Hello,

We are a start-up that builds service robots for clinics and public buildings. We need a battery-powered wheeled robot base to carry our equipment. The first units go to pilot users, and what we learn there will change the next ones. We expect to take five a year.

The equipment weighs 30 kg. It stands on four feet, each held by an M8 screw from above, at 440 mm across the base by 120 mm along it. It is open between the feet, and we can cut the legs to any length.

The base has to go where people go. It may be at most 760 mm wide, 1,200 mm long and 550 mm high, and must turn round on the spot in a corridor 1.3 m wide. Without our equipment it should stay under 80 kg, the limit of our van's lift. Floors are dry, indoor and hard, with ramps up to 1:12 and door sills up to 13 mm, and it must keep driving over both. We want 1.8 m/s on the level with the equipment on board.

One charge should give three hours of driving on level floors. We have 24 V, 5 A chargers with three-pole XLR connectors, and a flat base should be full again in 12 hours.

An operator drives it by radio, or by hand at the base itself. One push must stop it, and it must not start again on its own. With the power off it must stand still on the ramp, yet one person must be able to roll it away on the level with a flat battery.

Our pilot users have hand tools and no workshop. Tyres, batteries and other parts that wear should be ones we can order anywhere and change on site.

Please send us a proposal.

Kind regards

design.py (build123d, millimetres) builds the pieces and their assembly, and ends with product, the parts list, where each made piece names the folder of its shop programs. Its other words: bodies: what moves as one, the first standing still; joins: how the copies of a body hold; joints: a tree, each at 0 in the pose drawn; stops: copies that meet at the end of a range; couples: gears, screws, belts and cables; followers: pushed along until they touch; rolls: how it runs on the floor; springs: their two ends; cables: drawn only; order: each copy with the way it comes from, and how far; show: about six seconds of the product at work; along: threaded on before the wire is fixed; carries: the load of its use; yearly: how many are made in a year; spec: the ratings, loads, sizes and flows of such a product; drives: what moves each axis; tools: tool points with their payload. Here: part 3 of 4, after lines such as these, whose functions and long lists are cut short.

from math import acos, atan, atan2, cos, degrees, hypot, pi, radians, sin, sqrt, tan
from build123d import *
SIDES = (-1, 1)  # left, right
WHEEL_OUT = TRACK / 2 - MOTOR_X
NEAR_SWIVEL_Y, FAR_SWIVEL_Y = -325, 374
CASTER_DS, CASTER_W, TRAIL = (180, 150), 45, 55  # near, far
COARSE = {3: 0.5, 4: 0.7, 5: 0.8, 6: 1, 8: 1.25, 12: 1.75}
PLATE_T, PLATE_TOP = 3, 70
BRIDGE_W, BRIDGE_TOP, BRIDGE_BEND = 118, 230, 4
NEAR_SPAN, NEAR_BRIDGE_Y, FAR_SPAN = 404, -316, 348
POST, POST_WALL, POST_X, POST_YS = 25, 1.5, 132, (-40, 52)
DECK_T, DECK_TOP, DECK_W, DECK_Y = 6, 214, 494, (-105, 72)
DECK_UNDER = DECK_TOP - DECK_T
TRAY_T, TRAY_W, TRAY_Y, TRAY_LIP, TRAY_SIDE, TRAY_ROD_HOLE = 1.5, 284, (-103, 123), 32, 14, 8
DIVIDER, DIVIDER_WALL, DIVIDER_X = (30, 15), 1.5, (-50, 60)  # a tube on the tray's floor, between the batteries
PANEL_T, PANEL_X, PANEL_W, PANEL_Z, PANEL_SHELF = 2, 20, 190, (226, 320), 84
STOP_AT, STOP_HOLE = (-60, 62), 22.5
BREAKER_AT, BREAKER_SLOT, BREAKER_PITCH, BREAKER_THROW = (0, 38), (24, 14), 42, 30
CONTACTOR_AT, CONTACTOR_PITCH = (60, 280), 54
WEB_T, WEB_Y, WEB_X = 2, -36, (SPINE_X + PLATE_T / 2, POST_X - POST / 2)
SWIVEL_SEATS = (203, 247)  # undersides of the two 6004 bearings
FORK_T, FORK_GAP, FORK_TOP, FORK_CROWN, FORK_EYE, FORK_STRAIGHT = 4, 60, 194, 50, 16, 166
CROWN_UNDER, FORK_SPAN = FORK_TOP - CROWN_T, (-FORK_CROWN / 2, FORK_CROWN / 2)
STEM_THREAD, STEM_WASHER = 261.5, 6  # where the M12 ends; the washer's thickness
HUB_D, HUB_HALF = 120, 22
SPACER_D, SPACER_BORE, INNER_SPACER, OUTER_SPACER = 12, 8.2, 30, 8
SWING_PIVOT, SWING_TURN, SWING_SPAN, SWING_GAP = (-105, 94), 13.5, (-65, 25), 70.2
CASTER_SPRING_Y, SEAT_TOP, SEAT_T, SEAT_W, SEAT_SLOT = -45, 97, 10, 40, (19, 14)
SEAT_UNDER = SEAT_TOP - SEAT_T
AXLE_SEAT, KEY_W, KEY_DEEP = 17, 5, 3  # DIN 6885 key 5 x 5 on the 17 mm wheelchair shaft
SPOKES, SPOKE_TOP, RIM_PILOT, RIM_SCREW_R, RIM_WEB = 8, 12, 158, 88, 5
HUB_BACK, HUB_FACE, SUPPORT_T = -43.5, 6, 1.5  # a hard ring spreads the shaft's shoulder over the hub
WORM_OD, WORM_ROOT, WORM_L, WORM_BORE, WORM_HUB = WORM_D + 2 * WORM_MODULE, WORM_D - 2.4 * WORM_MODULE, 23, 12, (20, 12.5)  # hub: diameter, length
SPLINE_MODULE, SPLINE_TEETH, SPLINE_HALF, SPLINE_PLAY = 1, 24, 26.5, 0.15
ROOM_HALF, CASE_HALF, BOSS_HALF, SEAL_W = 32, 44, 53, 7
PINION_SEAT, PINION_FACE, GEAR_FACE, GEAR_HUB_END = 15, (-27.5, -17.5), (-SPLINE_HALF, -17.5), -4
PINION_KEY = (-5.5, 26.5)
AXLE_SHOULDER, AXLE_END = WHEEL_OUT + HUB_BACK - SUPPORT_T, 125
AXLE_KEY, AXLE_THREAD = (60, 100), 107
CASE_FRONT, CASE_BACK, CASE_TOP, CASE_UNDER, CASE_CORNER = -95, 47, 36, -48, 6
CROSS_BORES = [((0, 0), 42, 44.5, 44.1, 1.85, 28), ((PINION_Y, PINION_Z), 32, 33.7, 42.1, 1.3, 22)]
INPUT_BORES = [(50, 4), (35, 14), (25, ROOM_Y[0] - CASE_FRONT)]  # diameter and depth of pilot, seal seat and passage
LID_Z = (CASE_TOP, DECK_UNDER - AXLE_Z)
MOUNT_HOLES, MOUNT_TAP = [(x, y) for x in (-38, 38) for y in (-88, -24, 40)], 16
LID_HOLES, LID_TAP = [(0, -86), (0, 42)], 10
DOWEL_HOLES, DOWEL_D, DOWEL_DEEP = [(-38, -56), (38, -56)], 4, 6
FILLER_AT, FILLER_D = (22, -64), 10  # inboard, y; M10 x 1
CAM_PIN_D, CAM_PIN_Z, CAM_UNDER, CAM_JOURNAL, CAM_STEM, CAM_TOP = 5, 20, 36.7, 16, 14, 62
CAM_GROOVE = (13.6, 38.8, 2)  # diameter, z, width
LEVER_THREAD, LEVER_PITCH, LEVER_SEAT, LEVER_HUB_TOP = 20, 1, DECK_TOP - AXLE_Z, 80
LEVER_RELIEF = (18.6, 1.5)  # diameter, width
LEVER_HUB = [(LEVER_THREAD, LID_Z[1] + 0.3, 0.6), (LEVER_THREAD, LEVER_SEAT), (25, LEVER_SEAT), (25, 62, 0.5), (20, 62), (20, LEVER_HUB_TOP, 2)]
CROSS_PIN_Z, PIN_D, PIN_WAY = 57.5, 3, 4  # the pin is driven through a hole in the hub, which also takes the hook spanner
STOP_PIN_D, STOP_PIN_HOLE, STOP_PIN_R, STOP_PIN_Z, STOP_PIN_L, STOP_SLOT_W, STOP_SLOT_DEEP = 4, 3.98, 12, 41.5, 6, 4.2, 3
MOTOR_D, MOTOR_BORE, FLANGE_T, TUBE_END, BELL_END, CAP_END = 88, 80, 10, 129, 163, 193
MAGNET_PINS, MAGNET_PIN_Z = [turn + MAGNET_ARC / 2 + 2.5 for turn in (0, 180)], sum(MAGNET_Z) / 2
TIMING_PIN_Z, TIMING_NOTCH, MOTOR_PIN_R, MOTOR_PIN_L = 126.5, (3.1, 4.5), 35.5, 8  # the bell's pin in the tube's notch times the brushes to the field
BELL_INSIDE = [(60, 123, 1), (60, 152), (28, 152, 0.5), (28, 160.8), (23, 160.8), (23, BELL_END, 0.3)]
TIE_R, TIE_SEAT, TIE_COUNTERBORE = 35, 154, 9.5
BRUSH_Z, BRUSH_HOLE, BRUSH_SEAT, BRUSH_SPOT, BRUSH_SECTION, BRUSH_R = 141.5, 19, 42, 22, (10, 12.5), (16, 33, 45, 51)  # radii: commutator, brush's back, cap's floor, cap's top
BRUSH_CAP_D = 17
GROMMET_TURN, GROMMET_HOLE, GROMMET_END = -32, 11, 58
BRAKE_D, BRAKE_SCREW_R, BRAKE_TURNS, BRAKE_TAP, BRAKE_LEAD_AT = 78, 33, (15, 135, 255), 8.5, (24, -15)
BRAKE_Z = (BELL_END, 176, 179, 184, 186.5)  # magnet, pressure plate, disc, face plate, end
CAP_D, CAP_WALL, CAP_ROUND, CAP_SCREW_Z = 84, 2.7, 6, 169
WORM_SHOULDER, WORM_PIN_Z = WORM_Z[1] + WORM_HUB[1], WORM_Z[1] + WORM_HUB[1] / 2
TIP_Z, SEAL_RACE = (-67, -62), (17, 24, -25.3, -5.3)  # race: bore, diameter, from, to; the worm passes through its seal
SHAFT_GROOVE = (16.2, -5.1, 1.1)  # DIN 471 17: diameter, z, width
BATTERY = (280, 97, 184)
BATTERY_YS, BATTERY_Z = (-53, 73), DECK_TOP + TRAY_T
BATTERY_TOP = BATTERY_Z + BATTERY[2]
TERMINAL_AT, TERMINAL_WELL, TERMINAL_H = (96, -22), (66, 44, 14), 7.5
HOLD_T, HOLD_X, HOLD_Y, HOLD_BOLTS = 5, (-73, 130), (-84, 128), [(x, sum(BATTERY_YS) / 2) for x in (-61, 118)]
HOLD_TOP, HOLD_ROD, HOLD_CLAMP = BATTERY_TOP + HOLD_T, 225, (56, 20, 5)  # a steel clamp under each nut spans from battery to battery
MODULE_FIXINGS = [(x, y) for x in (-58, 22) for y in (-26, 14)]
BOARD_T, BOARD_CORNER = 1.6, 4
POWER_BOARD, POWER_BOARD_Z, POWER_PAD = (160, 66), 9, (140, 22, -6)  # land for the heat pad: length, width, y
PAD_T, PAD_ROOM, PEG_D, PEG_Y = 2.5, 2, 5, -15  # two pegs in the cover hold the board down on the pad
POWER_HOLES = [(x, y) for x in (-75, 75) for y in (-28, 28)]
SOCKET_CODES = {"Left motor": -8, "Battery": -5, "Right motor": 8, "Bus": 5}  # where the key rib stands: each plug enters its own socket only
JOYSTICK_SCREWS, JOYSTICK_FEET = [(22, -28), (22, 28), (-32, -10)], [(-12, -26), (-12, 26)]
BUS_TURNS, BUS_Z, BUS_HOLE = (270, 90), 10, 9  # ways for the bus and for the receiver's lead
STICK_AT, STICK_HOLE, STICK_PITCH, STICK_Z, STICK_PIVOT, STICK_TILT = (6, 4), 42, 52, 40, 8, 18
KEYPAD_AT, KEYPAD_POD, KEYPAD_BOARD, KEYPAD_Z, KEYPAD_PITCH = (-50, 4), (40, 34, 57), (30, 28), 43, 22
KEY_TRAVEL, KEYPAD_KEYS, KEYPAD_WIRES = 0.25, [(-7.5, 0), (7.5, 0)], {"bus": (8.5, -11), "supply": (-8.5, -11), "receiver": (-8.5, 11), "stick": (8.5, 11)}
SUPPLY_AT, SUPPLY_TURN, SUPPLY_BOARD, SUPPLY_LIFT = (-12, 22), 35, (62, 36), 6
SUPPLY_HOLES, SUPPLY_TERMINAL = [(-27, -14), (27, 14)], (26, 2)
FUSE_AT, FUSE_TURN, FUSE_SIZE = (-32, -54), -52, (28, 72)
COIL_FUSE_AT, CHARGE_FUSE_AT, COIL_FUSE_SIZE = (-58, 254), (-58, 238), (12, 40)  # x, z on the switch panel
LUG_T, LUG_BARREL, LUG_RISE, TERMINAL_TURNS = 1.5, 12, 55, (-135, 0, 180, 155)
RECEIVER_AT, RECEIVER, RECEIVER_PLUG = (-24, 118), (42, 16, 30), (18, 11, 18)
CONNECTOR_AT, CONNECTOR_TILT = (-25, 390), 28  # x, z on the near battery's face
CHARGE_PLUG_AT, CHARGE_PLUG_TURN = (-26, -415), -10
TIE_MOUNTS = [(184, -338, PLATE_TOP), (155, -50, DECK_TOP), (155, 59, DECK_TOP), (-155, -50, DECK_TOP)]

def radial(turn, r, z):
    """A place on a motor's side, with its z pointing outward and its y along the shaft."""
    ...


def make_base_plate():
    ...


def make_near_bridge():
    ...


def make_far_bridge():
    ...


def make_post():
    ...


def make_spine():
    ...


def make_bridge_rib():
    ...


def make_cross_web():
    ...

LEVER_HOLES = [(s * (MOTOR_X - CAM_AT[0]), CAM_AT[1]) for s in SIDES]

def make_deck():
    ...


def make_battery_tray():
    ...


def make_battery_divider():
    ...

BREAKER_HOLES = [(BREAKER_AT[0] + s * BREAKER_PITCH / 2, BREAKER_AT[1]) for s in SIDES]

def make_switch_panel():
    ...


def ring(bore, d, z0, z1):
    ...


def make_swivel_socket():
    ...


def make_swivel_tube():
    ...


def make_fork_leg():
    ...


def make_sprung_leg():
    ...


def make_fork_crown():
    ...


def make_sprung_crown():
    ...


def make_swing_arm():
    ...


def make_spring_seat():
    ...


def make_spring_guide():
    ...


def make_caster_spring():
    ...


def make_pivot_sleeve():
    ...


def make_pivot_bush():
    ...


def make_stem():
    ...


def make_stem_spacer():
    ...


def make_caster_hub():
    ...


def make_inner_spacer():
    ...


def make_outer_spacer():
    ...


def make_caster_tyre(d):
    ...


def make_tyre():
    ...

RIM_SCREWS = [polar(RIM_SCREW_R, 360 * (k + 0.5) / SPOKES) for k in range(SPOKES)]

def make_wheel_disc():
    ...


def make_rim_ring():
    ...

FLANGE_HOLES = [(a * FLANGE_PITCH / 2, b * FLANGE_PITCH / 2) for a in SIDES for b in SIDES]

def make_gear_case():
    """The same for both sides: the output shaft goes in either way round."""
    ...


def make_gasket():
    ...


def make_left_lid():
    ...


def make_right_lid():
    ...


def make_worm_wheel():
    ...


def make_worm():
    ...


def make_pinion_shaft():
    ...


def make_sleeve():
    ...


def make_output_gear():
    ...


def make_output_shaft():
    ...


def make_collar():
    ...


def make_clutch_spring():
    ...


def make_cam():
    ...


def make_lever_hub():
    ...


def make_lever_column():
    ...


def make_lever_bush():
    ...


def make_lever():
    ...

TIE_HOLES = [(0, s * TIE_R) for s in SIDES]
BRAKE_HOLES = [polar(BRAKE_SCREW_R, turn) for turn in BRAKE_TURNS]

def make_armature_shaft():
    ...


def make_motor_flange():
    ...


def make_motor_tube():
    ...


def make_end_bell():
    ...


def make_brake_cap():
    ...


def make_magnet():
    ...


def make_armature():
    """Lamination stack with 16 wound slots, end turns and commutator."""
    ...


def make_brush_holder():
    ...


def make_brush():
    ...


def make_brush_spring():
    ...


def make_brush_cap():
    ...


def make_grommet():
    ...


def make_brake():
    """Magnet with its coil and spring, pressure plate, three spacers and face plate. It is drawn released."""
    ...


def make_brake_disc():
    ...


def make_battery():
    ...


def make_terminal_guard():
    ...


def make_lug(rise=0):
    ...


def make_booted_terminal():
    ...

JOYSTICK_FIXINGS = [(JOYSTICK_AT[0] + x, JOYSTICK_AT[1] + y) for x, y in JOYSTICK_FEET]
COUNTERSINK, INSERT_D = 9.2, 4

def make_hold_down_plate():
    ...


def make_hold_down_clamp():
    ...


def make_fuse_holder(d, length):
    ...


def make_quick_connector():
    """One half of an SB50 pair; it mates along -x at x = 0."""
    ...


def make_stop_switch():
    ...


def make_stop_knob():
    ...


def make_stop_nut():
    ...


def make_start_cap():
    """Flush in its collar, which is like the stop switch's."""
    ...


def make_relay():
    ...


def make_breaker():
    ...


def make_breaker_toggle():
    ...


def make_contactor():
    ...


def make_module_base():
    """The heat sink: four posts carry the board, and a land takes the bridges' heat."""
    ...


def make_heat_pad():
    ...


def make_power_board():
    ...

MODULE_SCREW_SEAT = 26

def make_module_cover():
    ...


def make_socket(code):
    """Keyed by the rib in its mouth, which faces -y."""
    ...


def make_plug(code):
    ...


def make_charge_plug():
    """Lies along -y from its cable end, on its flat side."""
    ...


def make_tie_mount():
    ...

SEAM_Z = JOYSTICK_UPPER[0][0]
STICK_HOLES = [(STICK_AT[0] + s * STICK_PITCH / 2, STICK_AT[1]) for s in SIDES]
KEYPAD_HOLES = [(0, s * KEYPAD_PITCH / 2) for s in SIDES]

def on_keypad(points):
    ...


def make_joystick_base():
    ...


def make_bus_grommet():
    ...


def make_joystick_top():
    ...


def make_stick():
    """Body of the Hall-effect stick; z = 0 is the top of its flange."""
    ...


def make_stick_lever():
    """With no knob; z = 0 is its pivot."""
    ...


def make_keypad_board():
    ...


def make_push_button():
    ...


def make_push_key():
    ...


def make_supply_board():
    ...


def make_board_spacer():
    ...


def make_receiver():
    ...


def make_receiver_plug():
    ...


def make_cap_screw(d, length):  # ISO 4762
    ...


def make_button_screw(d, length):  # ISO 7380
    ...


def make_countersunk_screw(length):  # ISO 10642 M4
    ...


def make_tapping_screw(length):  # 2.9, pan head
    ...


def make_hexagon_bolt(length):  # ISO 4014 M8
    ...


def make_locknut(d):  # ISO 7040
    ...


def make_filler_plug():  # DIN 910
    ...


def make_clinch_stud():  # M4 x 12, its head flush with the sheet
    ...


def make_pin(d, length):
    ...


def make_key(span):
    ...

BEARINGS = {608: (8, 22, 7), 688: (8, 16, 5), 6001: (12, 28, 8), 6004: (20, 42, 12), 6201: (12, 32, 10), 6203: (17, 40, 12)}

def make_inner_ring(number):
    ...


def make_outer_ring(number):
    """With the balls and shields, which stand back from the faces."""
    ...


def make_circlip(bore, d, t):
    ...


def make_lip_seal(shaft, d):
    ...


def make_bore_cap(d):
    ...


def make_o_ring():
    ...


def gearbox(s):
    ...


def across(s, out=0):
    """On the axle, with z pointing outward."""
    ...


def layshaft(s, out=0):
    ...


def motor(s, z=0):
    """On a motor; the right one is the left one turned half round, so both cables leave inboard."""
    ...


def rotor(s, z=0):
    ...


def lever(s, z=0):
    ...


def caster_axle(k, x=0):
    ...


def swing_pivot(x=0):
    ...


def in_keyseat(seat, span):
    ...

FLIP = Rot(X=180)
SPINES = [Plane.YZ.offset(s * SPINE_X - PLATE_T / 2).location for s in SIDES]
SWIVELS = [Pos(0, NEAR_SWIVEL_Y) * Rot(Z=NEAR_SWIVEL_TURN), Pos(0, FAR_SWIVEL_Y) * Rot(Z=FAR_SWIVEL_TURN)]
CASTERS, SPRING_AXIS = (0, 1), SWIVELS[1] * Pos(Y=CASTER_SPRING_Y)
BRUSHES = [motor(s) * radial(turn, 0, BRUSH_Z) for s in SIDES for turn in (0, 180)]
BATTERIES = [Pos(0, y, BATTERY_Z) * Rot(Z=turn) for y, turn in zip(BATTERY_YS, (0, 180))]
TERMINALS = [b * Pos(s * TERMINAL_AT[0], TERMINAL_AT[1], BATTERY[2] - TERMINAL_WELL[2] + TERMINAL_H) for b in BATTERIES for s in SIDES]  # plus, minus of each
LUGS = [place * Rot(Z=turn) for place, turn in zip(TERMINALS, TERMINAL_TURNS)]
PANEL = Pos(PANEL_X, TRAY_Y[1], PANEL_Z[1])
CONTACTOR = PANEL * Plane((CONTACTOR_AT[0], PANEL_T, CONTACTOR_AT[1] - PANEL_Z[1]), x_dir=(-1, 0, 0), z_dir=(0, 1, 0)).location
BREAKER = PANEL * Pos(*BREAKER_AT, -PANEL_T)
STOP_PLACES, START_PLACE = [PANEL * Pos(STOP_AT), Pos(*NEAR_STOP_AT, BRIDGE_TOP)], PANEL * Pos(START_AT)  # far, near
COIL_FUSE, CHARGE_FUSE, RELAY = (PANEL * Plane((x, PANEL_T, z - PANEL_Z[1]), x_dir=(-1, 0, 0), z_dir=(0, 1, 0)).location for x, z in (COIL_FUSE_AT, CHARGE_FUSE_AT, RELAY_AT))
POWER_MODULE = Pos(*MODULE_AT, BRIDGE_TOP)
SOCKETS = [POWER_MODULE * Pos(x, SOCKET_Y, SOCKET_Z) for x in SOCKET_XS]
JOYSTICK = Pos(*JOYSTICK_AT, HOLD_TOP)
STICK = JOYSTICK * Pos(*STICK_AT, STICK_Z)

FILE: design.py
KEYS = [JOYSTICK * Pos(*p, KEYPAD_Z + BOARD_T) for p in on_keypad(KEYPAD_KEYS)]
SUPPLY = Pos(*SUPPLY_AT, HOLD_TOP + SUPPLY_LIFT) * Rot(Z=SUPPLY_TURN)
RECEIVER_SOCKET = Pos(RECEIVER_AT[0] + RECEIVER[0] / 2, RECEIVER_AT[1], HOLD_TOP + RECEIVER[2] / 2)
FUSE = Pos(*FUSE_AT, HOLD_TOP) * Rot(Z=FUSE_TURN)
CONNECTOR = Pos(CONNECTOR_AT[0], BATTERY_YS[0] - BATTERY[1] / 2, CONNECTOR_AT[1]) * Rot(X=90) * Rot(Z=-CONNECTOR_TILT)
CHARGE_PLUG = Pos(*CHARGE_PLUG_AT, BRIDGE_TOP) * Rot(Z=CHARGE_PLUG_TURN)

if __name__ == "__main__":
    post, swivel_tube, leg, stem, caster_hub = make_post(), make_swivel_tube(), make_fork_leg(), make_stem(), make_caster_hub()
    inner_spacer, outer_spacer, tyre, wheel_disc, rim_ring = make_inner_spacer(), make_outer_spacer(), make_tyre(), make_wheel_disc(), make_rim_ring()
    gear_case, gasket, worm_wheel, pinion_shaft, sleeve = make_gear_case(), make_gasket(), make_worm_wheel(), make_pinion_shaft(), make_sleeve()
    output_gear, output_shaft, collar, clutch_spring = make_output_gear(), make_output_shaft(), make_collar(), make_clutch_spring()
    cam, lever_hub, lever_rod, armature_shaft, armature = make_cam(), make_lever_hub(), make_lever(), make_armature_shaft(), make_armature()
    motor_flange, motor_tube, end_bell, brake_cap, magnet = make_motor_flange(), make_motor_tube(), make_end_bell(), make_brake_cap(), make_magnet()
    brush_holder, brush, brush_spring, brush_cap, grommet = make_brush_holder(), make_brush(), make_brush_spring(), make_brush_cap(), make_grommet()
    brake, brake_disc, battery, lug, worm_screw = make_brake(), make_brake_disc(), make_battery(), make_lug(), make_worm()
    sockets, plugs = ([make(code) for code in SOCKET_CODES.values()] for make in (make_socket, make_plug))
    inner, outer = {n: make_inner_ring(n) for n in BEARINGS}, {n: make_outer_ring(n) for n in BEARINGS}
    output_seats = [across(s, z) for s in SIDES for z in (-ROOM_HALF - BEARINGS[6004][2], ROOM_HALF)]
    pinion_seats = [layshaft(s, z) for s in SIDES for z in (-ROOM_HALF - BEARINGS[6201][2], ROOM_HALF)]
    swivel_seats = [c * Pos(Z=z) for c in SWIVELS for z in SWIVEL_SEATS]
    caster_seats = [caster_axle(c, z) for c in CASTERS for z in (-HUB_HALF, INNER_SPACER / 2)]
    assembly = Compound(children=[
        Pos(Z=PLATE_TOP - PLATE_T) * make_base_plate(),  # Base plate-1
        Pos(0, NEAR_BRIDGE_Y, BRIDGE_TOP) * Rot(Z=90) * make_near_bridge(),  # Near bridge-1
        Pos(0, FAR_SWIVEL_Y, BRIDGE_TOP) * make_far_bridge(),  # Far bridge-1
        *[Pos(s * POST_X, y, PLATE_TOP) * post for y in POST_YS for s in SIDES],  # Post
        *[place * make_spine() for place in SPINES],  # Spine
        *[place * make_bridge_rib() for place in SPINES],  # Bridge rib
        *[Pos(s * sum(WEB_X) / 2, WEB_Y + WEB_T / 2, PLATE_TOP) * Rot(X=90) * make_cross_web() for s in SIDES],  # Cross web
        Pos(Z=DECK_UNDER) * make_deck(),  # Deck-1
        Pos(0, sum(TRAY_Y) / 2, DECK_TOP) * make_battery_tray(),  # Battery tray-1
        Pos(DIVIDER_X[0], sum(BATTERY_YS) / 2, BATTERY_Z + DIVIDER[1] / 2) * make_battery_divider(),  # Battery divider-1
        PANEL * make_switch_panel(),  # Switch panel-1
        *[c * make_swivel_socket() for c in SWIVELS],  # Swivel socket
        *[c * swivel_tube for c in SWIVELS],  # Swivel tube
        SWIVELS[0] * Pos(Z=CROWN_UNDER) * make_fork_crown(),  # Fork crown-1
        *[SWIVELS[0] * Plane.YZ.offset(x).location * leg for x in (-FORK_GAP / 2 - FORK_T, FORK_GAP / 2)],  # Fork leg
        SWIVELS[1] * Pos(Z=CROWN_UNDER) * make_sprung_crown(),  # Sprung crown-1
        *[SWIVELS[1] * Plane.YZ.offset(x).location * make_sprung_leg() for x in (-SWING_GAP / 2 - FORK_T, SWING_GAP / 2)],  # Sprung leg
        *[SWIVELS[1] * Plane.YZ.offset(x).location * make_swing_arm() for x in (-FORK_GAP / 2 - FORK_T, FORK_GAP / 2)],  # Swing arm
        SPRING_AXIS * Pos(Z=SEAT_UNDER) * make_spring_seat(),  # Spring seat-1
        SPRING_AXIS * make_spring_guide(),  # Spring guide-1
        SPRING_AXIS * Pos(Z=SEAT_TOP) * make_caster_spring(),  # Caster spring-1
        SPRING_AXIS * Pos(Z=SEAT_UNDER) * FLIP * ring(13, 24, 0, 2.5),  # Guide washer-1
        SPRING_AXIS * Pos(Z=SEAT_UNDER - 2.5) * FLIP * make_locknut(12),  # Guide nut-1
        *[swing_pivot() * end * Pos(Z=FORK_GAP / 2 + FORK_T) * make_pivot_bush() for end in (FLIP, Pos())],  # Pivot bush
        swing_pivot(-SWING_GAP / 2) * make_pivot_sleeve(),  # Pivot sleeve-1
        swing_pivot(SWING_GAP / 2 + FORK_T) * make_hexagon_bolt(90),  # Pivot bolt-1
        swing_pivot(-SWING_GAP / 2 - FORK_T) * FLIP * make_locknut(8),  # Pivot nut-1
        *[c * stem for c in SWIVELS],  # Stem
        *[c * make_stem_spacer() for c in SWIVELS],  # Stem spacer
        *[place * inner[6004] for place in swivel_seats],  # Swivel bearing inner
        *[place * outer[6004] for place in swivel_seats],  # Swivel bearing outer
        *[c * Pos(Z=SWIVEL_SEATS[1] + BEARINGS[6004][2]) * ring(13, 30, 0, STEM_WASHER) for c in SWIVELS],  # Stem washer
        *[c * Pos(Z=SWIVEL_SEATS[1] + BEARINGS[6004][2] + STEM_WASHER) * make_locknut(12) for c in SWIVELS],  # Stem nut
        *[caster_axle(c) * caster_hub for c in CASTERS],  # Caster hub
        caster_axle(0) * make_caster_tyre(CASTER_DS[0]),  # Caster tyre-1
        caster_axle(1) * make_caster_tyre(CASTER_DS[1]),  # Far caster tyre-1
        *[place * inner[608] for place in caster_seats],  # Caster bearing inner
        *[place * outer[608] for place in caster_seats],  # Caster bearing outer
        *[caster_axle(c, -INNER_SPACER / 2) * inner_spacer for c in CASTERS],  # Inner spacer
        *[caster_axle(c, z) * outer_spacer for c in CASTERS for z in (-FORK_GAP / 2, HUB_HALF)],  # Outer spacer
        *[caster_axle(c, FORK_GAP / 2 + FORK_T) * make_hexagon_bolt(80) for c in CASTERS],  # Caster axle
        *[caster_axle(c, -FORK_GAP / 2 - FORK_T) * FLIP * make_locknut(8) for c in CASTERS],  # Caster nut
        *[across(s, WHEEL_OUT) * tyre for s in SIDES],  # Tyre
        *[across(s, WHEEL_OUT) * wheel_disc for s in SIDES],  # Wheel disc
        *[across(s, WHEEL_OUT) * rim_ring for s in SIDES],  # Rim ring
        *[across(s, WHEEL_OUT - RIM_WEB) * Pos(p) * FLIP * make_cap_screw(6, 16) for s in SIDES for p in RIM_SCREWS],  # Rim screw
        *[across(s, AXLE_SHOULDER) * ring(AXLE_SEAT, 24, 0, SUPPORT_T) for s in SIDES],  # Support ring
        *[across(s) * in_keyseat(AXLE_SEAT, AXLE_KEY) * make_key(AXLE_KEY) for s in SIDES],  # Axle key
        *[across(s, WHEEL_OUT + HUB_FACE) * ring(13, 24, 0, 2.5) for s in SIDES],  # Axle washer
        *[across(s, WHEEL_OUT + HUB_FACE + 2.5) * make_locknut(12) for s in SIDES],  # Axle nut
        *[gearbox(s) * gear_case for s in SIDES],  # Gear case
        *[gearbox(s) * Pos(Z=CASE_TOP) * gasket for s in SIDES],  # Gasket
        gearbox(-1) * make_left_lid(),  # Left lid-1
        gearbox(1) * make_right_lid(),  # Right lid-1
        *[gearbox(s) * Pos(*p, CASE_TOP - DOWEL_DEEP) * make_pin(DOWEL_D, 12) for s in SIDES for p in DOWEL_HOLES],  # Lid dowel
        *[gearbox(s) * Pos(*p, LID_Z[1]) * make_cap_screw(5, 20) for s in SIDES for p in LID_HOLES],  # Lid screw
        *[gearbox(s) * Pos(*p, LID_Z[1] + DECK_T) * make_button_screw(6, 30) for s in SIDES for p in MOUNT_HOLES],  # Mounting screw
        *[gearbox(s) * Pos(-s * FILLER_AT[0], FILLER_AT[1], LID_Z[1]) * make_filler_plug() for s in SIDES],  # Filler plug
        *[across(s) * output_shaft for s in SIDES],  # Output shaft
        *[across(s) * output_gear for s in SIDES],  # Output gear
        *[across(s, GEAR_HUB_END) * clutch_spring for s in SIDES],  # Clutch spring
        *[place * collar for s in SIDES for place in (across(s, -SPLINE_HALF) * FLIP, across(s, SPLINE_HALF))],  # Collar
        *[place * inner[6004] for place in output_seats],  # Output bearing inner
        *[place * outer[6004] for place in output_seats],  # Output bearing outer
        *[across(s) * way * Pos(Z=CROSS_BORES[0][3]) * make_circlip(36, 44.5, 1.75) for s in SIDES for way in (FLIP, Pos())],  # Output circlip
        *[across(s, BOSS_HALF - SEAL_W) * make_lip_seal(20, 42) for s in SIDES],  # Output seal
        *[across(s, SEAL_W - BOSS_HALF) * FLIP * make_bore_cap(42) for s in SIDES],  # Output cap
        *[layshaft(s) * pinion_shaft for s in SIDES],  # Pinion shaft
        *[layshaft(s) * worm_wheel for s in SIDES],  # Worm wheel
        *[layshaft(s) * in_keyseat(PINION_SEAT, PINION_KEY) * make_key(PINION_KEY) for s in SIDES],  # Worm wheel key
        *[layshaft(s) * sleeve for s in SIDES],  # Sleeve
        *[place * inner[6201] for place in pinion_seats],  # Pinion bearing inner
        *[place * outer[6201] for place in pinion_seats],  # Pinion bearing outer
        *[layshaft(s) * way * Pos(Z=CROSS_BORES[1][3]) * make_circlip(27, 33.7, 1.2) for s in SIDES for way in (FLIP, Pos())],  # Pinion circlip
        *[layshaft(s) * way * Pos(Z=BOSS_HALF - SEAL_W) * make_bore_cap(32) for s in SIDES for way in (FLIP, Pos())],  # Pinion cap
        *[lever(s) * Rot(Z=90 + 90 * s) * cam for s in SIDES],  # Cam
        *[lever(s, CAM_GROOVE[1] + CAM_GROOVE[2] / 2) * make_o_ring() for s in SIDES],  # Cam seal
        *[lever(s) * lever_hub for s in SIDES],  # Lever hub
        *[lever(s) * make_lever_column() for s in SIDES],  # Lever column
        *[lever(s) * make_lever_bush() for s in SIDES],  # Lever bush
        *[lever(s) * lever_rod for s in SIDES],  # Lever
        *[lever(s, CROSS_PIN_Z) * Rot(Y=90) * Pos(Z=-CAM_STEM / 2) * make_pin(PIN_D + 0.08, CAM_STEM) for s in SIDES],  # Cross pin
        *[lever(s, STOP_PIN_Z) * Pos(X=-s * STOP_PIN_R) * make_pin(STOP_PIN_D, STOP_PIN_L) for s in SIDES],  # Stop pin
        *[rotor(s) * armature_shaft for s in SIDES],  # Armature shaft
        *[rotor(s) * worm_screw for s in SIDES],  # Worm
        *[rotor(s, WORM_PIN_Z) * Rot(Y=90) * Pos(Z=-WORM_HUB[0] / 2) * make_pin(PIN_D + 0.08, WORM_HUB[0]) for s in SIDES],  # Worm pin
        *[rotor(s) * ring(*SEAL_RACE) for s in SIDES],  # Seal race
        *[rotor(s, TIP_Z[0]) * inner[688] for s in SIDES],  # Tip bearing inner

        *[rotor(s, TIP_Z[0]) * outer[688] for s in SIDES],  # Tip bearing outer
        *[rotor(s) * armature for s in SIDES],  # Armature
        *[rotor(s, -INPUT_BORES[0][1]) * inner[6203] for s in SIDES],  # Front bearing inner
        *[rotor(s, -INPUT_BORES[0][1]) * outer[6203] for s in SIDES],  # Front bearing outer
        *[rotor(s, BELL_INSIDE[1][1]) * inner[6001] for s in SIDES],  # Rear bearing inner
        *[rotor(s, BELL_INSIDE[1][1]) * outer[6001] for s in SIDES],  # Rear bearing outer
        *[rotor(s, -INPUT_BORES[0][1] - 1) * make_circlip(SHAFT_GROOVE[0], 21, 1) for s in SIDES],  # Shaft circlip
        *[rotor(s, -INPUT_BORES[1][1]) * make_lip_seal(SEAL_RACE[1], INPUT_BORES[1][0]) for s in SIDES],  # Input seal
        *[motor(s) * motor_flange for s in SIDES],  # Motor flange
        *[motor(s, FLANGE_T) * Pos(p) * make_cap_screw(5, 20) for s in SIDES for p in FLANGE_HOLES],  # Flange screw
        *[motor(s) * motor_tube for s in SIDES],  # Motor tube
        *[motor(s) * Rot(Z=turn) * magnet for s in SIDES for turn in (0, 180)],  # Magnet
        *[motor(s) * radial(turn, MOTOR_PIN_R, MAGNET_PIN_Z) * make_pin(PIN_D + 0.08, MOTOR_PIN_L) for s in SIDES for turn in MAGNET_PINS],  # Magnet pin
        *[motor(s) * radial(0, MOTOR_PIN_R, TIMING_PIN_Z) * make_pin(PIN_D + 0.08, MOTOR_PIN_L) for s in SIDES],  # Timing pin
        *[motor(s) * end_bell for s in SIDES],  # End bell
        *[motor(s, TIE_SEAT) * Pos(p) * make_cap_screw(5, 150) for s in SIDES for p in TIE_HOLES],  # Tie bolt
        *[place * brush_holder for place in BRUSHES],  # Brush holder
        *[place * brush for place in BRUSHES],  # Brush
        *[place * Pos(Z=BRUSH_R[1]) * brush_spring for place in BRUSHES],  # Brush spring
        *[place * brush_cap for place in BRUSHES],  # Brush cap
        *[motor(s) * radial(GROMMET_TURN, 0, BRUSH_Z) * grommet for s in SIDES],  # Grommet
        *[motor(s) * brake for s in SIDES],  # Brake
        *[rotor(s) * brake_disc for s in SIDES],  # Brake disc
        *[motor(s, BRAKE_Z[1]) * Pos(p) * make_button_screw(4, 20) for s in SIDES for p in BRAKE_HOLES],  # Brake screw
        *[motor(s) * brake_cap for s in SIDES],  # Brake cap
        *[motor(s) * radial(turn, CAP_D / 2, CAP_SCREW_Z) * make_button_screw(3, 8) for s in SIDES for turn in (0, 180)],  # Cap screw
        *[place * battery for place in BATTERIES],  # Battery
        *[place * Pos(Z=-TERMINAL_H) * make_terminal_guard() for place in TERMINALS[::2]],  # Terminal guard
        LUGS[0] * make_lug(LUG_RISE),  # Angled lug-1
        *[place * lug for place in LUGS[1:3]],  # Lug
        LUGS[3] * make_booted_terminal(),  # Booted terminal-1
        *[place * Pos(Z=LUG_T) * make_button_screw(6, 10) for place in TERMINALS],  # Terminal screw
        Pos(Z=BATTERY_TOP) * make_hold_down_plate(),  # Hold-down plate-1
        *[Pos(*p, HOLD_TOP) * make_hold_down_clamp() for p in HOLD_BOLTS],  # Hold-down clamp
        *[Pos(*p, DECK_UNDER + HOLD_ROD - 10) * ring(0, 6, -HOLD_ROD, 0) for p in HOLD_BOLTS],  # Hold-down rod
        *[Pos(p) * end * make_locknut(6) for end in (Pos(Z=HOLD_TOP + HOLD_CLAMP[2]), Pos(Z=DECK_UNDER) * FLIP) for p in HOLD_BOLTS],  # Hold-down nut
        FUSE * make_fuse_holder(*FUSE_SIZE),  # Fuse holder-1
        COIL_FUSE * make_fuse_holder(*COIL_FUSE_SIZE),  # Coil fuse-1
        CHARGE_FUSE * make_fuse_holder(*COIL_FUSE_SIZE),  # Charge fuse-1
        *[CONNECTOR * Rot(Z=turn) * make_quick_connector() for turn in (180, 0)],  # Quick connector
        *[place * make_stop_switch() for place in STOP_PLACES],  # Stop switch
        *[place * make_stop_knob() for place in STOP_PLACES],  # Stop knob
        *[place * make_stop_nut() for place in (STOP_PLACES[0], STOP_PLACES[1] * Pos(Z=PANEL_T - PLATE_T), START_PLACE)],  # Stop nut
        START_PLACE * make_stop_switch(),  # Start switch-1
        START_PLACE * make_start_cap(),  # Start cap-1
        RELAY * make_relay(),  # Relay-1
        BREAKER * make_breaker(),  # Breaker-1
        BREAKER * Rot(Y=BREAKER_THROW / 2) * make_breaker_toggle(),  # Breaker toggle-1
        *[PANEL * Pos(p) * make_button_screw(3, 8) for p in BREAKER_HOLES],  # Breaker screw
        CONTACTOR * make_contactor(),  # Contactor-1
        *[CONTACTOR * Pos(s * CONTACTOR_PITCH / 2, 0, -PANEL_T) * make_clinch_stud() for s in SIDES],  # Contactor stud
        *[CONTACTOR * Pos(s * CONTACTOR_PITCH / 2, 0, 4) * make_locknut(4) for s in SIDES],  # Contactor nut
        POWER_MODULE * make_module_base(),  # Module base-1
        *[POWER_MODULE * Pos(*p, -PLATE_T) * FLIP * make_button_screw(4, 8) for p in MODULE_FIXINGS],  # Module screw
        POWER_MODULE * Pos(0, POWER_PAD[2], POWER_BOARD_Z - PAD_ROOM) * make_heat_pad(),  # Heat pad-1
        POWER_MODULE * Pos(Z=POWER_BOARD_Z) * make_power_board(),  # Power board-1
        SOCKETS[0] * sockets[0],  # Left motor socket-1
        SOCKETS[1] * sockets[1],  # Battery socket-1
        SOCKETS[2] * sockets[2],  # Right motor socket-1
        SOCKETS[3] * sockets[3],  # Bus socket-1
        SOCKETS[0] * plugs[0],  # Left motor plug-1
        SOCKETS[1] * plugs[1],  # Battery plug-1
        SOCKETS[2] * plugs[2],  # Right motor plug-1
        SOCKETS[3] * plugs[3],  # Bus plug-1
        POWER_MODULE * make_module_cover(),  # Module cover-1
        *[POWER_MODULE * Pos(*p, MODULE_SCREW_SEAT) * make_cap_screw(3, 25) for p in POWER_HOLES],  # Cover screw
        CHARGE_PLUG * make_charge_plug(),  # Charge plug-1
        *[Pos(p) * make_tie_mount() for p in TIE_MOUNTS],  # Tie mount
        JOYSTICK * make_joystick_base(),  # Joystick base-1
        JOYSTICK * make_joystick_top(),  # Joystick top-1
        STICK * make_stick(),  # Stick-1
        STICK * Pos(Z=STICK_PIVOT) * make_stick_lever(),  # Stick lever-1
        *[JOYSTICK * Pos(*p, STICK_Z - 4) * FLIP * make_tapping_screw(13) for p in STICK_HOLES],  # Stick screw
        *[JOYSTICK * radial(turn, 0, BUS_Z) * make_bus_grommet() for turn in BUS_TURNS],  # Bus grommet
        JOYSTICK * Pos(*KEYPAD_AT, KEYPAD_Z) * make_keypad_board(),  # Keypad board-1
        *[place * make_push_button() for place in KEYS],  # Push button
        *[place * make_push_key() for place in KEYS],  # Push key
        *[JOYSTICK * Pos(*p, KEYPAD_Z) * FLIP * make_tapping_screw(9.5) for p in on_keypad(KEYPAD_HOLES)],  # Keypad screw
        *[JOYSTICK * Pos(*p, SEAM_Z - 4) * FLIP * make_tapping_screw(13) for p in JOYSTICK_SCREWS],  # Shell screw
        *[JOYSTICK * Pos(p) * FLIP * ring(4, 5, -6, 0) for p in JOYSTICK_FEET],  # Foot insert
        *[Pos(*p, BATTERY_TOP + 0.12) * FLIP * make_countersunk_screw(12) for p in JOYSTICK_FIXINGS],  # Foot screw
        SUPPLY * make_supply_board(),  # Supply board-1
        *[SUPPLY * Pos(*p, -SUPPLY_LIFT) * ring(3, INSERT_D, -4, 0) for p in SUPPLY_HOLES],  # Supply insert
        *[SUPPLY * Pos(*p, -SUPPLY_LIFT) * make_board_spacer() for p in SUPPLY_HOLES],  # Board spacer
        *[SUPPLY * Pos(*p, BOARD_T) * make_button_screw(3, 12) for p in SUPPLY_HOLES],  # Supply screw
        Pos(*RECEIVER_AT, HOLD_TOP) * make_receiver(),  # Receiver-1
        RECEIVER_SOCKET * make_receiver_plug(),  # Receiver plug-1
    ])


# ================================================================ the product
STEEL, ALUMINIUM, MILD, TOUGH, GEAR_STEEL, FREE = "stainless steel 304", "aluminium 6061-T6", "mild steel S235", "alloy steel 42CrMo4", "case-hardening steel 16MnCr5", "free-cutting steel 11SMnPb30"
BARE, BLACK, PLASTIC, RUBBER, GREY = "stainless steel", "black paint", "black plastic", "black rubber", "#aebbc4 rubber"
MOTOR_SET = "frameless brushed DC motor 24 V 320 W 2500 rpm: ferrite arcs and wound armature"
# The wheel's teeth bear 330 N at the rated torque, against a wear load of 490 N, and 90 MPa at their roots at the peak.
WORM_SET = "matched worm gear set DIN 3976, module 1.6, 4 : 32, left hand: case-hardened and ground worm, throated CuSn12Ni wheel"
ISOLATOR, HALL_STICK, TACTILE = "circuit breaker and isolator 80 A DC, with auxiliary contact 3 A", "Hall-effect joystick 5 V, 2 axes, sprung to centre, with gaiter", "tactile switch 6 x 6 x 14, 24 V 50 mA"
X, Y, Z = (1, 0, 0), (0, 1, 0), (0, 0, 1)
NEAR, DOWN = (0, -1, 0), (0, 0, -1)
PAYLOAD, PEAK_TORQUE = 30, 47  # kg on the deck, N m at a wheel


def made(material, finish, *names):
    return {name: {"folder": name.lower().replace(" ", "_").replace("-", "_"), "material": material, "finish": finish} for name in names}


def bought(what, finish, material, grams, **more):
    return {"bought": what, "finish": finish, "material": material, "grams": grams, **more}


def thread(male, d, pitch, start, end):
    return {"male": male, "d": d, "pitch": pitch, "from": tuple(start), "to": tuple(end)}


def at(place, x=0, y=0, z=0):
    return tuple(round(v, 3) for v in (place * Pos(x, y, z)).position)


def way(place, x=0, y=0, z=1):
    return tuple(round(v, 6) for v in (place * Pos(x, y, z)).position - place.position)


def of(name, k, each=1):
    """The copies of a piece on side or caster k (0 or 1)."""
    return [f"{name}-{k * each + n + 1}" for n in range(each)]


def put(copies, side=Z, travel=60):
    return {"put": [copies] if isinstance(copies, str) else copies, "from": side, "travel": travel}


def group(name, first, *steps):
    return {"group": name, "steps": [{"put": [first]}, *steps]}


def rings(name, n):
    return [f"{name} bearing inner-{n}", f"{name} bearing outer-{n}"]


def cable(d, finish, *points):
    """Through the points, at each one heading from the last toward the next."""
    row = [points[0], *points, points[-1]]
    return {"d": d, "finish": finish, "through": [["frame", p, [round(v, 3) for v in (Vector(b) - Vector(a)).normalized()]] for a, p, b in zip(row, row[1:], row[2:])]}


pieces = {
    **made(STEEL, BARE, "Base plate", "Near bridge", "Far bridge", "Spine", "Bridge rib", "Post", "Cross web", "Deck", "Battery tray", "Battery divider", "Switch panel", "Swivel socket"),
    **made(MILD, BLACK, "Fork crown", "Fork leg", "Sprung crown", "Sprung leg", "Swing arm", "Spring guide", "Hold-down clamp", "Motor tube"),
    **made("structural steel S355", BLACK, "Stem", "Spring seat", "Lever column"),
    **made(TOUGH, BLACK, "Lever"),
    **made("acetal (POM)", PLASTIC, "Caster hub"),
    **made("ABS", "#262e36 plastic", "Hold-down plate"),
    **made(FREE, "steel", "Sleeve", "Collar"),
    **made(FREE, "zinc steel", "Stem spacer", "Inner spacer", "Outer spacer", "Pivot sleeve"),
    **made(FREE, "blackened steel", "Lever hub"),
    **made(ALUMINIUM, BLACK, "Wheel disc", "Rim ring", "Module base", "Motor flange"),
    **made(ALUMINIUM, "aluminium", "Gear case", "Left lid", "Right lid", "End bell"),
    **made(ALUMINIUM, "aluminium", "Swivel tube"),
    **made("rubber NBR", RUBBER, "Gasket"),
    **made(TOUGH, "steel", "Output shaft", "Armature shaft", "Cam"),
    **made(GEAR_STEEL, "steel", "Pinion shaft", "Output gear"),
    **made("spring steel", "steel", "Clutch spring", "Brush spring", "Caster spring"),
    **made("PA12", PLASTIC, "Brake cap"),
    **made("PA12", "#2c3238 plastic", "Module cover", "Joystick base", "Joystick top"),
    **made("FR4", "green plastic", "Power board", "Keypad board"),
    **made("FR4", "#d8342c plastic", "Supply board"),
    **{f"{name} bearing {part}": {"bought": f"BEARING {number}"} for part in ("inner", "outer")
       for name, number in (("Swivel", 6004), ("Caster", 608), ("Output", 6004), ("Pinion", 6201), ("Front", 6203), ("Rear", 6001), ("Tip", 688))},
    **{name: {"bought": standard} for name, standard in {
        "Stem nut": "ISO7040 M12", "Axle washer": "ISO7089 M12", "Axle nut": "ISO7040 M12", "Caster nut": "ISO7040 M8",
        "Guide washer": "ISO7089 M12", "Guide nut": "ISO7040 M12", "Pivot nut": "ISO7040 M8",
        "Rim screw": "ISO4762 M6x16", "Lid dowel": "ISO2338 4x12", "Cam seal": "ORING 13x1.5", "Stop pin": "ISO2338 4x6",
        "Flange screw": "ISO4762 M5x20", "Brake screw": "ISO7380 M4x20", "Cap screw": "ISO7380 M3x8", "Terminal screw": "ISO7380 M6x10",
        "Hold-down rod": "ROD M6x225", "Hold-down nut": "ISO7040 M6", "Breaker screw": "ISO7380 M3x8", "Contactor stud": "STUD M4x12", "Module screw": "ISO7380 M4x8",
        "Cover screw": "ISO4762 M3x25", "Stick screw": "TAPPING 2.9x13", "Keypad screw": "TAPPING 2.9x9.5", "Shell screw": "TAPPING 2.9x13", "Foot insert": "INSERT M4x6",
        "Foot screw": "ISO10642 M4x12", "Supply screw": "ISO7380 M3x12", "Supply insert": "INSERT M3x4", "Contactor nut": "ISO10511 M4"}.items()},
    **{name: {"bought": standard, "finish": BARE} for name, standard in {"Mounting screw": "ISO7380 M6x30", "Lid screw": "ISO4762 M5x20"}.items()},
    "Tyre": bought("tyre 12 1/2 x 3, ETRTO 76-203, foam filled, grey", GREY, "rubber", 1700),
    "Caster tyre": bought("solid caster tyre 180 x 45, grey", "#8d949b rubber", "rubber", 420),
    "Caster axle": bought("hexagon bolt ISO 4014 M8x80, 8.8", "zinc steel", "bolt steel 23MnB4", 36, threads=[thread(True, 8, COARSE[8], (0, 0, -58), (0, 0, -80))]),
    "Far caster tyre": bought("solid caster tyre 150 x 45, grey", "#8d949b rubber", "rubber", 210),
    "Pivot bolt": bought("hexagon bolt ISO 4014 M8x90, 8.8", "zinc steel", "bolt steel 23MnB4", 40, threads=[thread(True, 8, COARSE[8], (0, 0, -68), (0, 0, -90))]),
    "Pivot bush": bought("flanged polymer plain bush 12 x 14 x 5", "dark grey plastic", "PA6", 1),
    "Lever bush": bought("PTFE-lined wrapped bush ISO 3547 8 x 10 x 10", "bronze", "phosphor bronze", 2),
    "Worm": bought(WORM_SET, "steel", GEAR_STEEL, 54),
    "Worm wheel": bought(WORM_SET, "bronze", "phosphor bronze", 300),
    "Worm pin": bought("spring pin ISO 8752 3x20", "blackened steel", "spring steel", 1),
    "Seal race": bought("hardened and ground inner ring IR 17x24x20", "steel", "bearing steel 100Cr6", 34),
    **{name: bought("spring pin ISO 8752 3x8", "blackened steel", "spring steel", 0.3) for name in ("Magnet pin", "Timing pin")},
    "Stem washer": bought("thick washer DIN 7349 13x30x6", "zinc steel", "steel C45", 27),
    "Support ring": bought("support ring DIN 988 S 17x24x1.5", "steel", "spring steel", 3),
    "Axle key": bought("parallel key DIN 6885 A 5x5x40", "steel", "steel C45", 8),
    "Worm wheel key": bought("parallel key DIN 6885 A 5x5x32", "steel", "steel C45", 6),
    "Cross pin": bought("spring pin ISO 8752 3x14", "blackened steel", "spring steel", 1),
    "Output circlip": bought("circlip DIN 472 42x1.75", "blackened steel", "spring steel", 5, flexible=True),
    "Pinion circlip": bought("circlip DIN 472 32x1.2", "blackened steel", "spring steel", 2, flexible=True),
    "Shaft circlip": bought("circlip DIN 471 17x1", "blackened steel", "spring steel", 1, flexible=True),
    "Output seal": bought("shaft seal DIN 3760 20x42x7 NBR", RUBBER, "rubber NBR", 12),
    "Input seal": bought("shaft seal DIN 3760 24x35x7 NBR", RUBBER, "rubber NBR", 7),
    "Output cap": bought("bore end cap 42x7 NBR", RUBBER, "rubber NBR", 12),
    "Pinion cap": bought("bore end cap 32x7 NBR", RUBBER, "rubber NBR", 8),
    "Filler plug": bought("screw plug DIN 910 M10x1 with sealing ring", "zinc steel", "mild steel S235", 12, threads=[thread(True, FILLER_D, 1, (0, 0, 0), (0, 0, -8))]),
    "Tie bolt": bought("motor through bolt M5 x 150, socket head", "zinc steel", "bolt steel 23MnB4", 25, threads=[thread(True, 5, COARSE[5], (0, 0, -128), (0, 0, -150))]),
    "Magnet": bought(MOTOR_SET, "dark grey plastic", "ferrite", 230),
    "Armature": bought(MOTOR_SET, "copper", "copper", 1650),
    "Brush holder": bought("cartridge brush holder 10 x 12.5, 45 A", "#d9d9d4 plastic", "bakelite", 18, threads=[thread(False, BRUSH_CAP_D, 1, (0, 0, BRUSH_R[3]), (0, 0, BRUSH_R[2]))]),
    "Brush": bought("copper-graphite brush 10 x 12.5 x 17 with shunt", "dark grey plastic", "carbon", 8),  # 14 A/cm2 rated, 32 at the peak
    "Brush cap": bought("brush cap M17x1", PLASTIC, "bakelite", 2, threads=[thread(True, BRUSH_CAP_D, 1, (0, 0, BRUSH_R[3]), (0, 0, BRUSH_R[2]))]),
    "Grommet": bought("strain relief grommet for 8 mm cable", RUBBER, "rubber", 2),
    "Brake": bought("spring-applied brake 24 V 6.7 W 2.2 Nm", "zinc steel", "mild steel S235", 480,
                    threads=[thread(False, 3, COARSE[3], (s * (BRAKE_D / 2 + 0.2), 0, CAP_SCREW_Z), (s * (BRAKE_D / 2 - 6.8), 0, CAP_SCREW_Z)) for s in SIDES]),
    "Brake disc": bought("spring-applied brake 24 V 6.7 W 2.2 Nm", "#5a4a3a plastic", "mild steel S235", 45),
    "Battery": bought("sealed lead-acid battery 12 V 38 Ah, slim case 280 x 97 x 184, M6 terminals", "#262e36 plastic", "ABS", 12500,
                      threads=[thread(False, 6, COARSE[6], *[(s * TERMINAL_AT[0], TERMINAL_AT[1], BATTERY[2] - TERMINAL_WELL[2] + TERMINAL_H - z) for z in (0, 11)]) for s in SIDES]),
    "Terminal guard": bought("insulating collar for a plus terminal", "#e0342b plastic", "rubber", 10),
    "Lug": bought("ring terminal M6, 10 mm2", "tin", "copper", 5),
    "Fuse holder": bought("in-line fuse holder with 100 A fuse", PLASTIC, "PA6", 60),
    "Coil fuse": bought("in-line fuse holder with 2 A fuse 5 x 20", PLASTIC, "PA6", 6),
    "Charge fuse": bought("in-line fuse holder with 8 A fuse 5 x 20", PLASTIC, "PA6", 6),
    "Angled lug": bought("angled ring terminal M6, 10 mm2", "tin", "copper", 5),
    "Booted terminal": bought("ring terminal M6, 10 mm2, with moulded boot", "#3a4046 plastic", "copper", 30),
    "Quick connector": bought("battery connector SB50, 2 poles, with 120 A contacts", "#8e9398 plastic", "PC", 40),
    "Stop switch": bought("emergency stop switch 22 mm, latching, 1 NC 24 V 3 A", "yellow plastic", "PA6", 35, threads=[thread(True, 22, 1, (0, 0, 0), (0, 0, -14))]),
    "Stop knob": bought("emergency stop switch 22 mm, latching, 1 NC 24 V 3 A", "red plastic", "PA6", 12),
    "Stop nut": bought("panel nut M22x1", PLASTIC, "PA6", 2, threads=[thread(False, 22, 1, (0, 0, -PANEL_T), (0, 0, -PANEL_T - 6))]),
    "Start switch": bought("push button 22 mm, flush, sprung back, 1 NO 24 V 3 A", PLASTIC, "PA6", 30, threads=[thread(True, 22, 1, (0, 0, 0), (0, 0, -14))]),
    "Start cap": bought("push button 22 mm, flush, sprung back, 1 NO 24 V 3 A", "green plastic", "PA6", 3),
    "Relay": bought("relay 24 V 0.5 W with suppressor, 1 NO 10 A, with tabs", PLASTIC, "PA6", 30),
    "Breaker toggle": bought(ISOLATOR, PLASTIC, "PA6", 2),
    "Breaker": bought(ISOLATOR, PLASTIC, "PA6", 88, threads=[thread(False, 3, COARSE[3], *[(s * BREAKER_PITCH / 2, 0, z) for z in (0, -8)]) for s in SIDES]),
    "Contactor": bought("contactor 100 A, coil 24 V 4 W with suppressor", PLASTIC, "PA6", 190),
    "Heat pad": bought("thermal gap pad 136 x 18 x 2.5", "#7f9bb5 rubber", "silicone", 5),
    **{f"{name} socket": bought(f"board socket, coding {code}, 2 x 90 A and 4 signal contacts", PLASTIC, "PA6", 12) for name, code in zip(SOCKET_CODES, "ABCD")},
    **{f"{name} plug": bought(f"latching cable plug, coding {code}, 2 x 90 A and 4 signal contacts", "#30363c plastic", "PA6", 18) for name, code in zip(SOCKET_CODES, "ABCD")},
    "Charge plug": bought("charging connector XLR, female, 3 poles 24 V 5 A, with boot", "#30363c plastic", "PA6", 70),
    "Tie mount": bought("self-adhesive cable tie mount 22 x 22", "white plastic", "PA6", 1),
    "Stick": bought(HALL_STICK, "#23272b plastic", "PA6", 55),
    "Stick lever": bought(HALL_STICK, "#23272b plastic", "PA6", 15),
    "Bus grommet": bought("strain relief grommet for a 9 mm hole, two ways for 5 and 2.5 mm cable", RUBBER, "rubber", 1),
    "Push button": bought(TACTILE, PLASTIC, "PA6", 0.3),
    "Push key": bought(TACTILE, "#8e9398 plastic", "PA6", 0.2),
    "Board spacer": bought("nylon spacer 6 x 3.2 x 6", "white plastic", "PA6", 0.2),
    "Receiver": bought("radio control receiver 2.4 GHz 5 V 0.3 W", PLASTIC, "ABS", 15),  # ordered as a set with its transmitter, which isn't drawn
    "Receiver plug": bought("servo lead plug, 3 x 3 poles", "white plastic", "PA6", 2),
}
pieces["Deck"]["threads"] = [thread(False, LEVER_THREAD, LEVER_PITCH, (*p, DECK_T), (*p, 0)) for p in LEVER_HOLES]
pieces["Lever hub"]["threads"] = [thread(True, LEVER_THREAD, LEVER_PITCH, (0, 0, LEVER_HUB[0][1]), (0, 0, LEVER_SEAT - LEVER_RELIEF[1]))]

SOCKET_COPIES, PLUG_COPIES = ([f"{name} {half}-1" for name in SOCKET_CODES] for half in ("socket", "plug"))
WELDED = ["Near bridge-1", "Far bridge-1", *of("Spine", 0, 2), *of("Cross web", 0, 2), *of("Post", 0, 4)]
bodies = {"frame": ["Base plate-1"], "stop button": ["Stop knob-1"], "near stop button": ["Stop knob-2"], "start button": ["Start cap-1"], "isolator": ["Breaker toggle-1"], "stick": ["Stick lever-1"], "left key": ["Push key-1"], "right key": ["Push key-2"]}
joins = [
    *[[name, "Base plate-1", "weld"] for name in WELDED],  # TIG fillets
    *[[name, "Deck-1", "weld"] for name in (*WELDED[2:], "Battery tray-1")],
    *[[name, "Battery tray-1", "weld"] for name in ("Switch panel-1", "Battery divider-1")], ["Swivel socket-1", "Near bridge-1", "weld"], ["Swivel socket-2", "Far bridge-1", "weld"],
    *[[f"Swivel tube-{n}", f"Swivel socket-{n}", "glue"] for n in (1, 2)],  # gap-filling retaining compound
    *[[name, host, "weld"] for name in of("Spine", 0, 2) for host in ("Near bridge-1", "Far bridge-1", "Swivel socket-2", "Battery tray-1")],
    *[[name, host, "weld"] for name in of("Bridge rib", 0, 2) for host in ("Near bridge-1", "Swivel socket-1")],
    *[[f"Cross web-{n}", f"{host}-{n}", "weld"] for n in (1, 2) for host in ("Spine", "Post")],
    *[[name, "Switch panel-1", "press"] for name in of("Contactor stud", 0, 2)],
    *[[name, "Hold-down plate-1", "glue"] for name in ("Fuse holder-1", "Receiver-1")], *[[name, "Switch panel-1", "glue"] for name in ("Coil fuse-1", "Charge fuse-1", "Relay-1")],
    *[[name, "Battery-1", "glue"] for name in of("Quick connector", 0, 2)],
    ["Tie mount-1", "Base plate-1", "glue"], *[[f"Tie mount-{n}", "Deck-1", "glue"] for n in (2, 3, 4)], ["Charge plug-1", "Near bridge-1", "rests"],
    *[[f"Terminal guard-{n}", f"Battery-{n}", "press"] for n in (1, 2)],  # rubber, stretched over the post by hand
    *[[name, "Power board-1", "solder"] for name in SOCKET_COPIES],
    *[[name, "Keypad board-1", "solder"] for name in of("Push button", 0, 2)],
    *[[*pair, "snap"] for pair in zip(PLUG_COPIES, SOCKET_COPIES)],
    ["Receiver plug-1", "Receiver-1", "press"],  # pushed home by hand and held by its contacts
    *[[name, host, "press"] for kind, host in (("Foot insert", "Joystick base-1"), ("Supply insert", "Hold-down plate-1")) for name in of(kind, 0, 2)],  # knurled and melted in
    *[[name, "Joystick base-1", "press"] for name in of("Bus grommet", 0, 2)],
]
joints = [
    {"name": "stop button", "type": "slide", "on": "frame", "moves": "stop button", "at": at(PANEL, *STOP_AT), "axis": DOWN, "range": [0, 4], "holds_by": ["Stop switch-1", "Stop knob-1"]},
    {"name": "near stop button", "type": "slide", "on": "frame", "moves": "near stop button", "at": at(STOP_PLACES[1]), "axis": DOWN, "range": [0, 4], "holds_by": ["Stop switch-2", "Stop knob-2"]},
    {"name": "start button", "type": "slide", "on": "frame", "moves": "start button", "at": at(START_PLACE), "axis": DOWN, "range": [0, 3], "holds_by": ["Start switch-1", "Start cap-1"]},
    {"name": "isolator", "type": "hinge", "on": "frame", "moves": "isolator", "at": at(BREAKER), "axis": NEAR, "range": [0, BREAKER_THROW], "holds_by": ["Breaker-1", "Breaker toggle-1"]},
    {"name": "stick", "type": "ball", "on": "frame", "moves": "stick", "at": at(STICK, z=STICK_PIVOT), "axis": Z, "range": [-STICK_TILT, STICK_TILT],
     "holds_by": ["Stick-1", "Stick lever-1"]},
    *[{"name": name, "type": "slide", "on": "frame", "moves": name, "at": at(place), "axis": DOWN, "range": [0, KEY_TRAVEL], "holds_by": [f"Push button-{n}", f"Push key-{n}"]}
      for n, (name, place) in enumerate(zip(("left key", "right key"), KEYS), 1)],
]
couples, followers, springs, stops, drives = [], [], [], [], []
# Cut edges are tumbled or brushed before welding, and each gear case is filled to the worm with fluid grease.
# Screws in tapped holes of the wheels, drives and power module go in with medium threadlocker; all nuts but those of the stop and start buttons have a nylon insert.
order = [
    {"put": ["Base plate-1"]}, put(of("Spine", 0, 2)), put(of("Post", 0, 4), Z, 150), put(of("Cross web", 0, 2), Z, 150), put("Deck-1"), put("Battery tray-1"), put("Battery divider-1"),
    group("switch panel", "Switch panel-1", put(of("Contactor stud", 0, 2), NEAR)), put("@switch panel", Y),
    group("near bridge", "Near bridge-1", put(of("Bridge rib", 0, 2), DOWN, 170)), put("@near bridge", Z, 200), put("Far bridge-1", Z, 200), put(of("Swivel socket", 0, 2)),
]
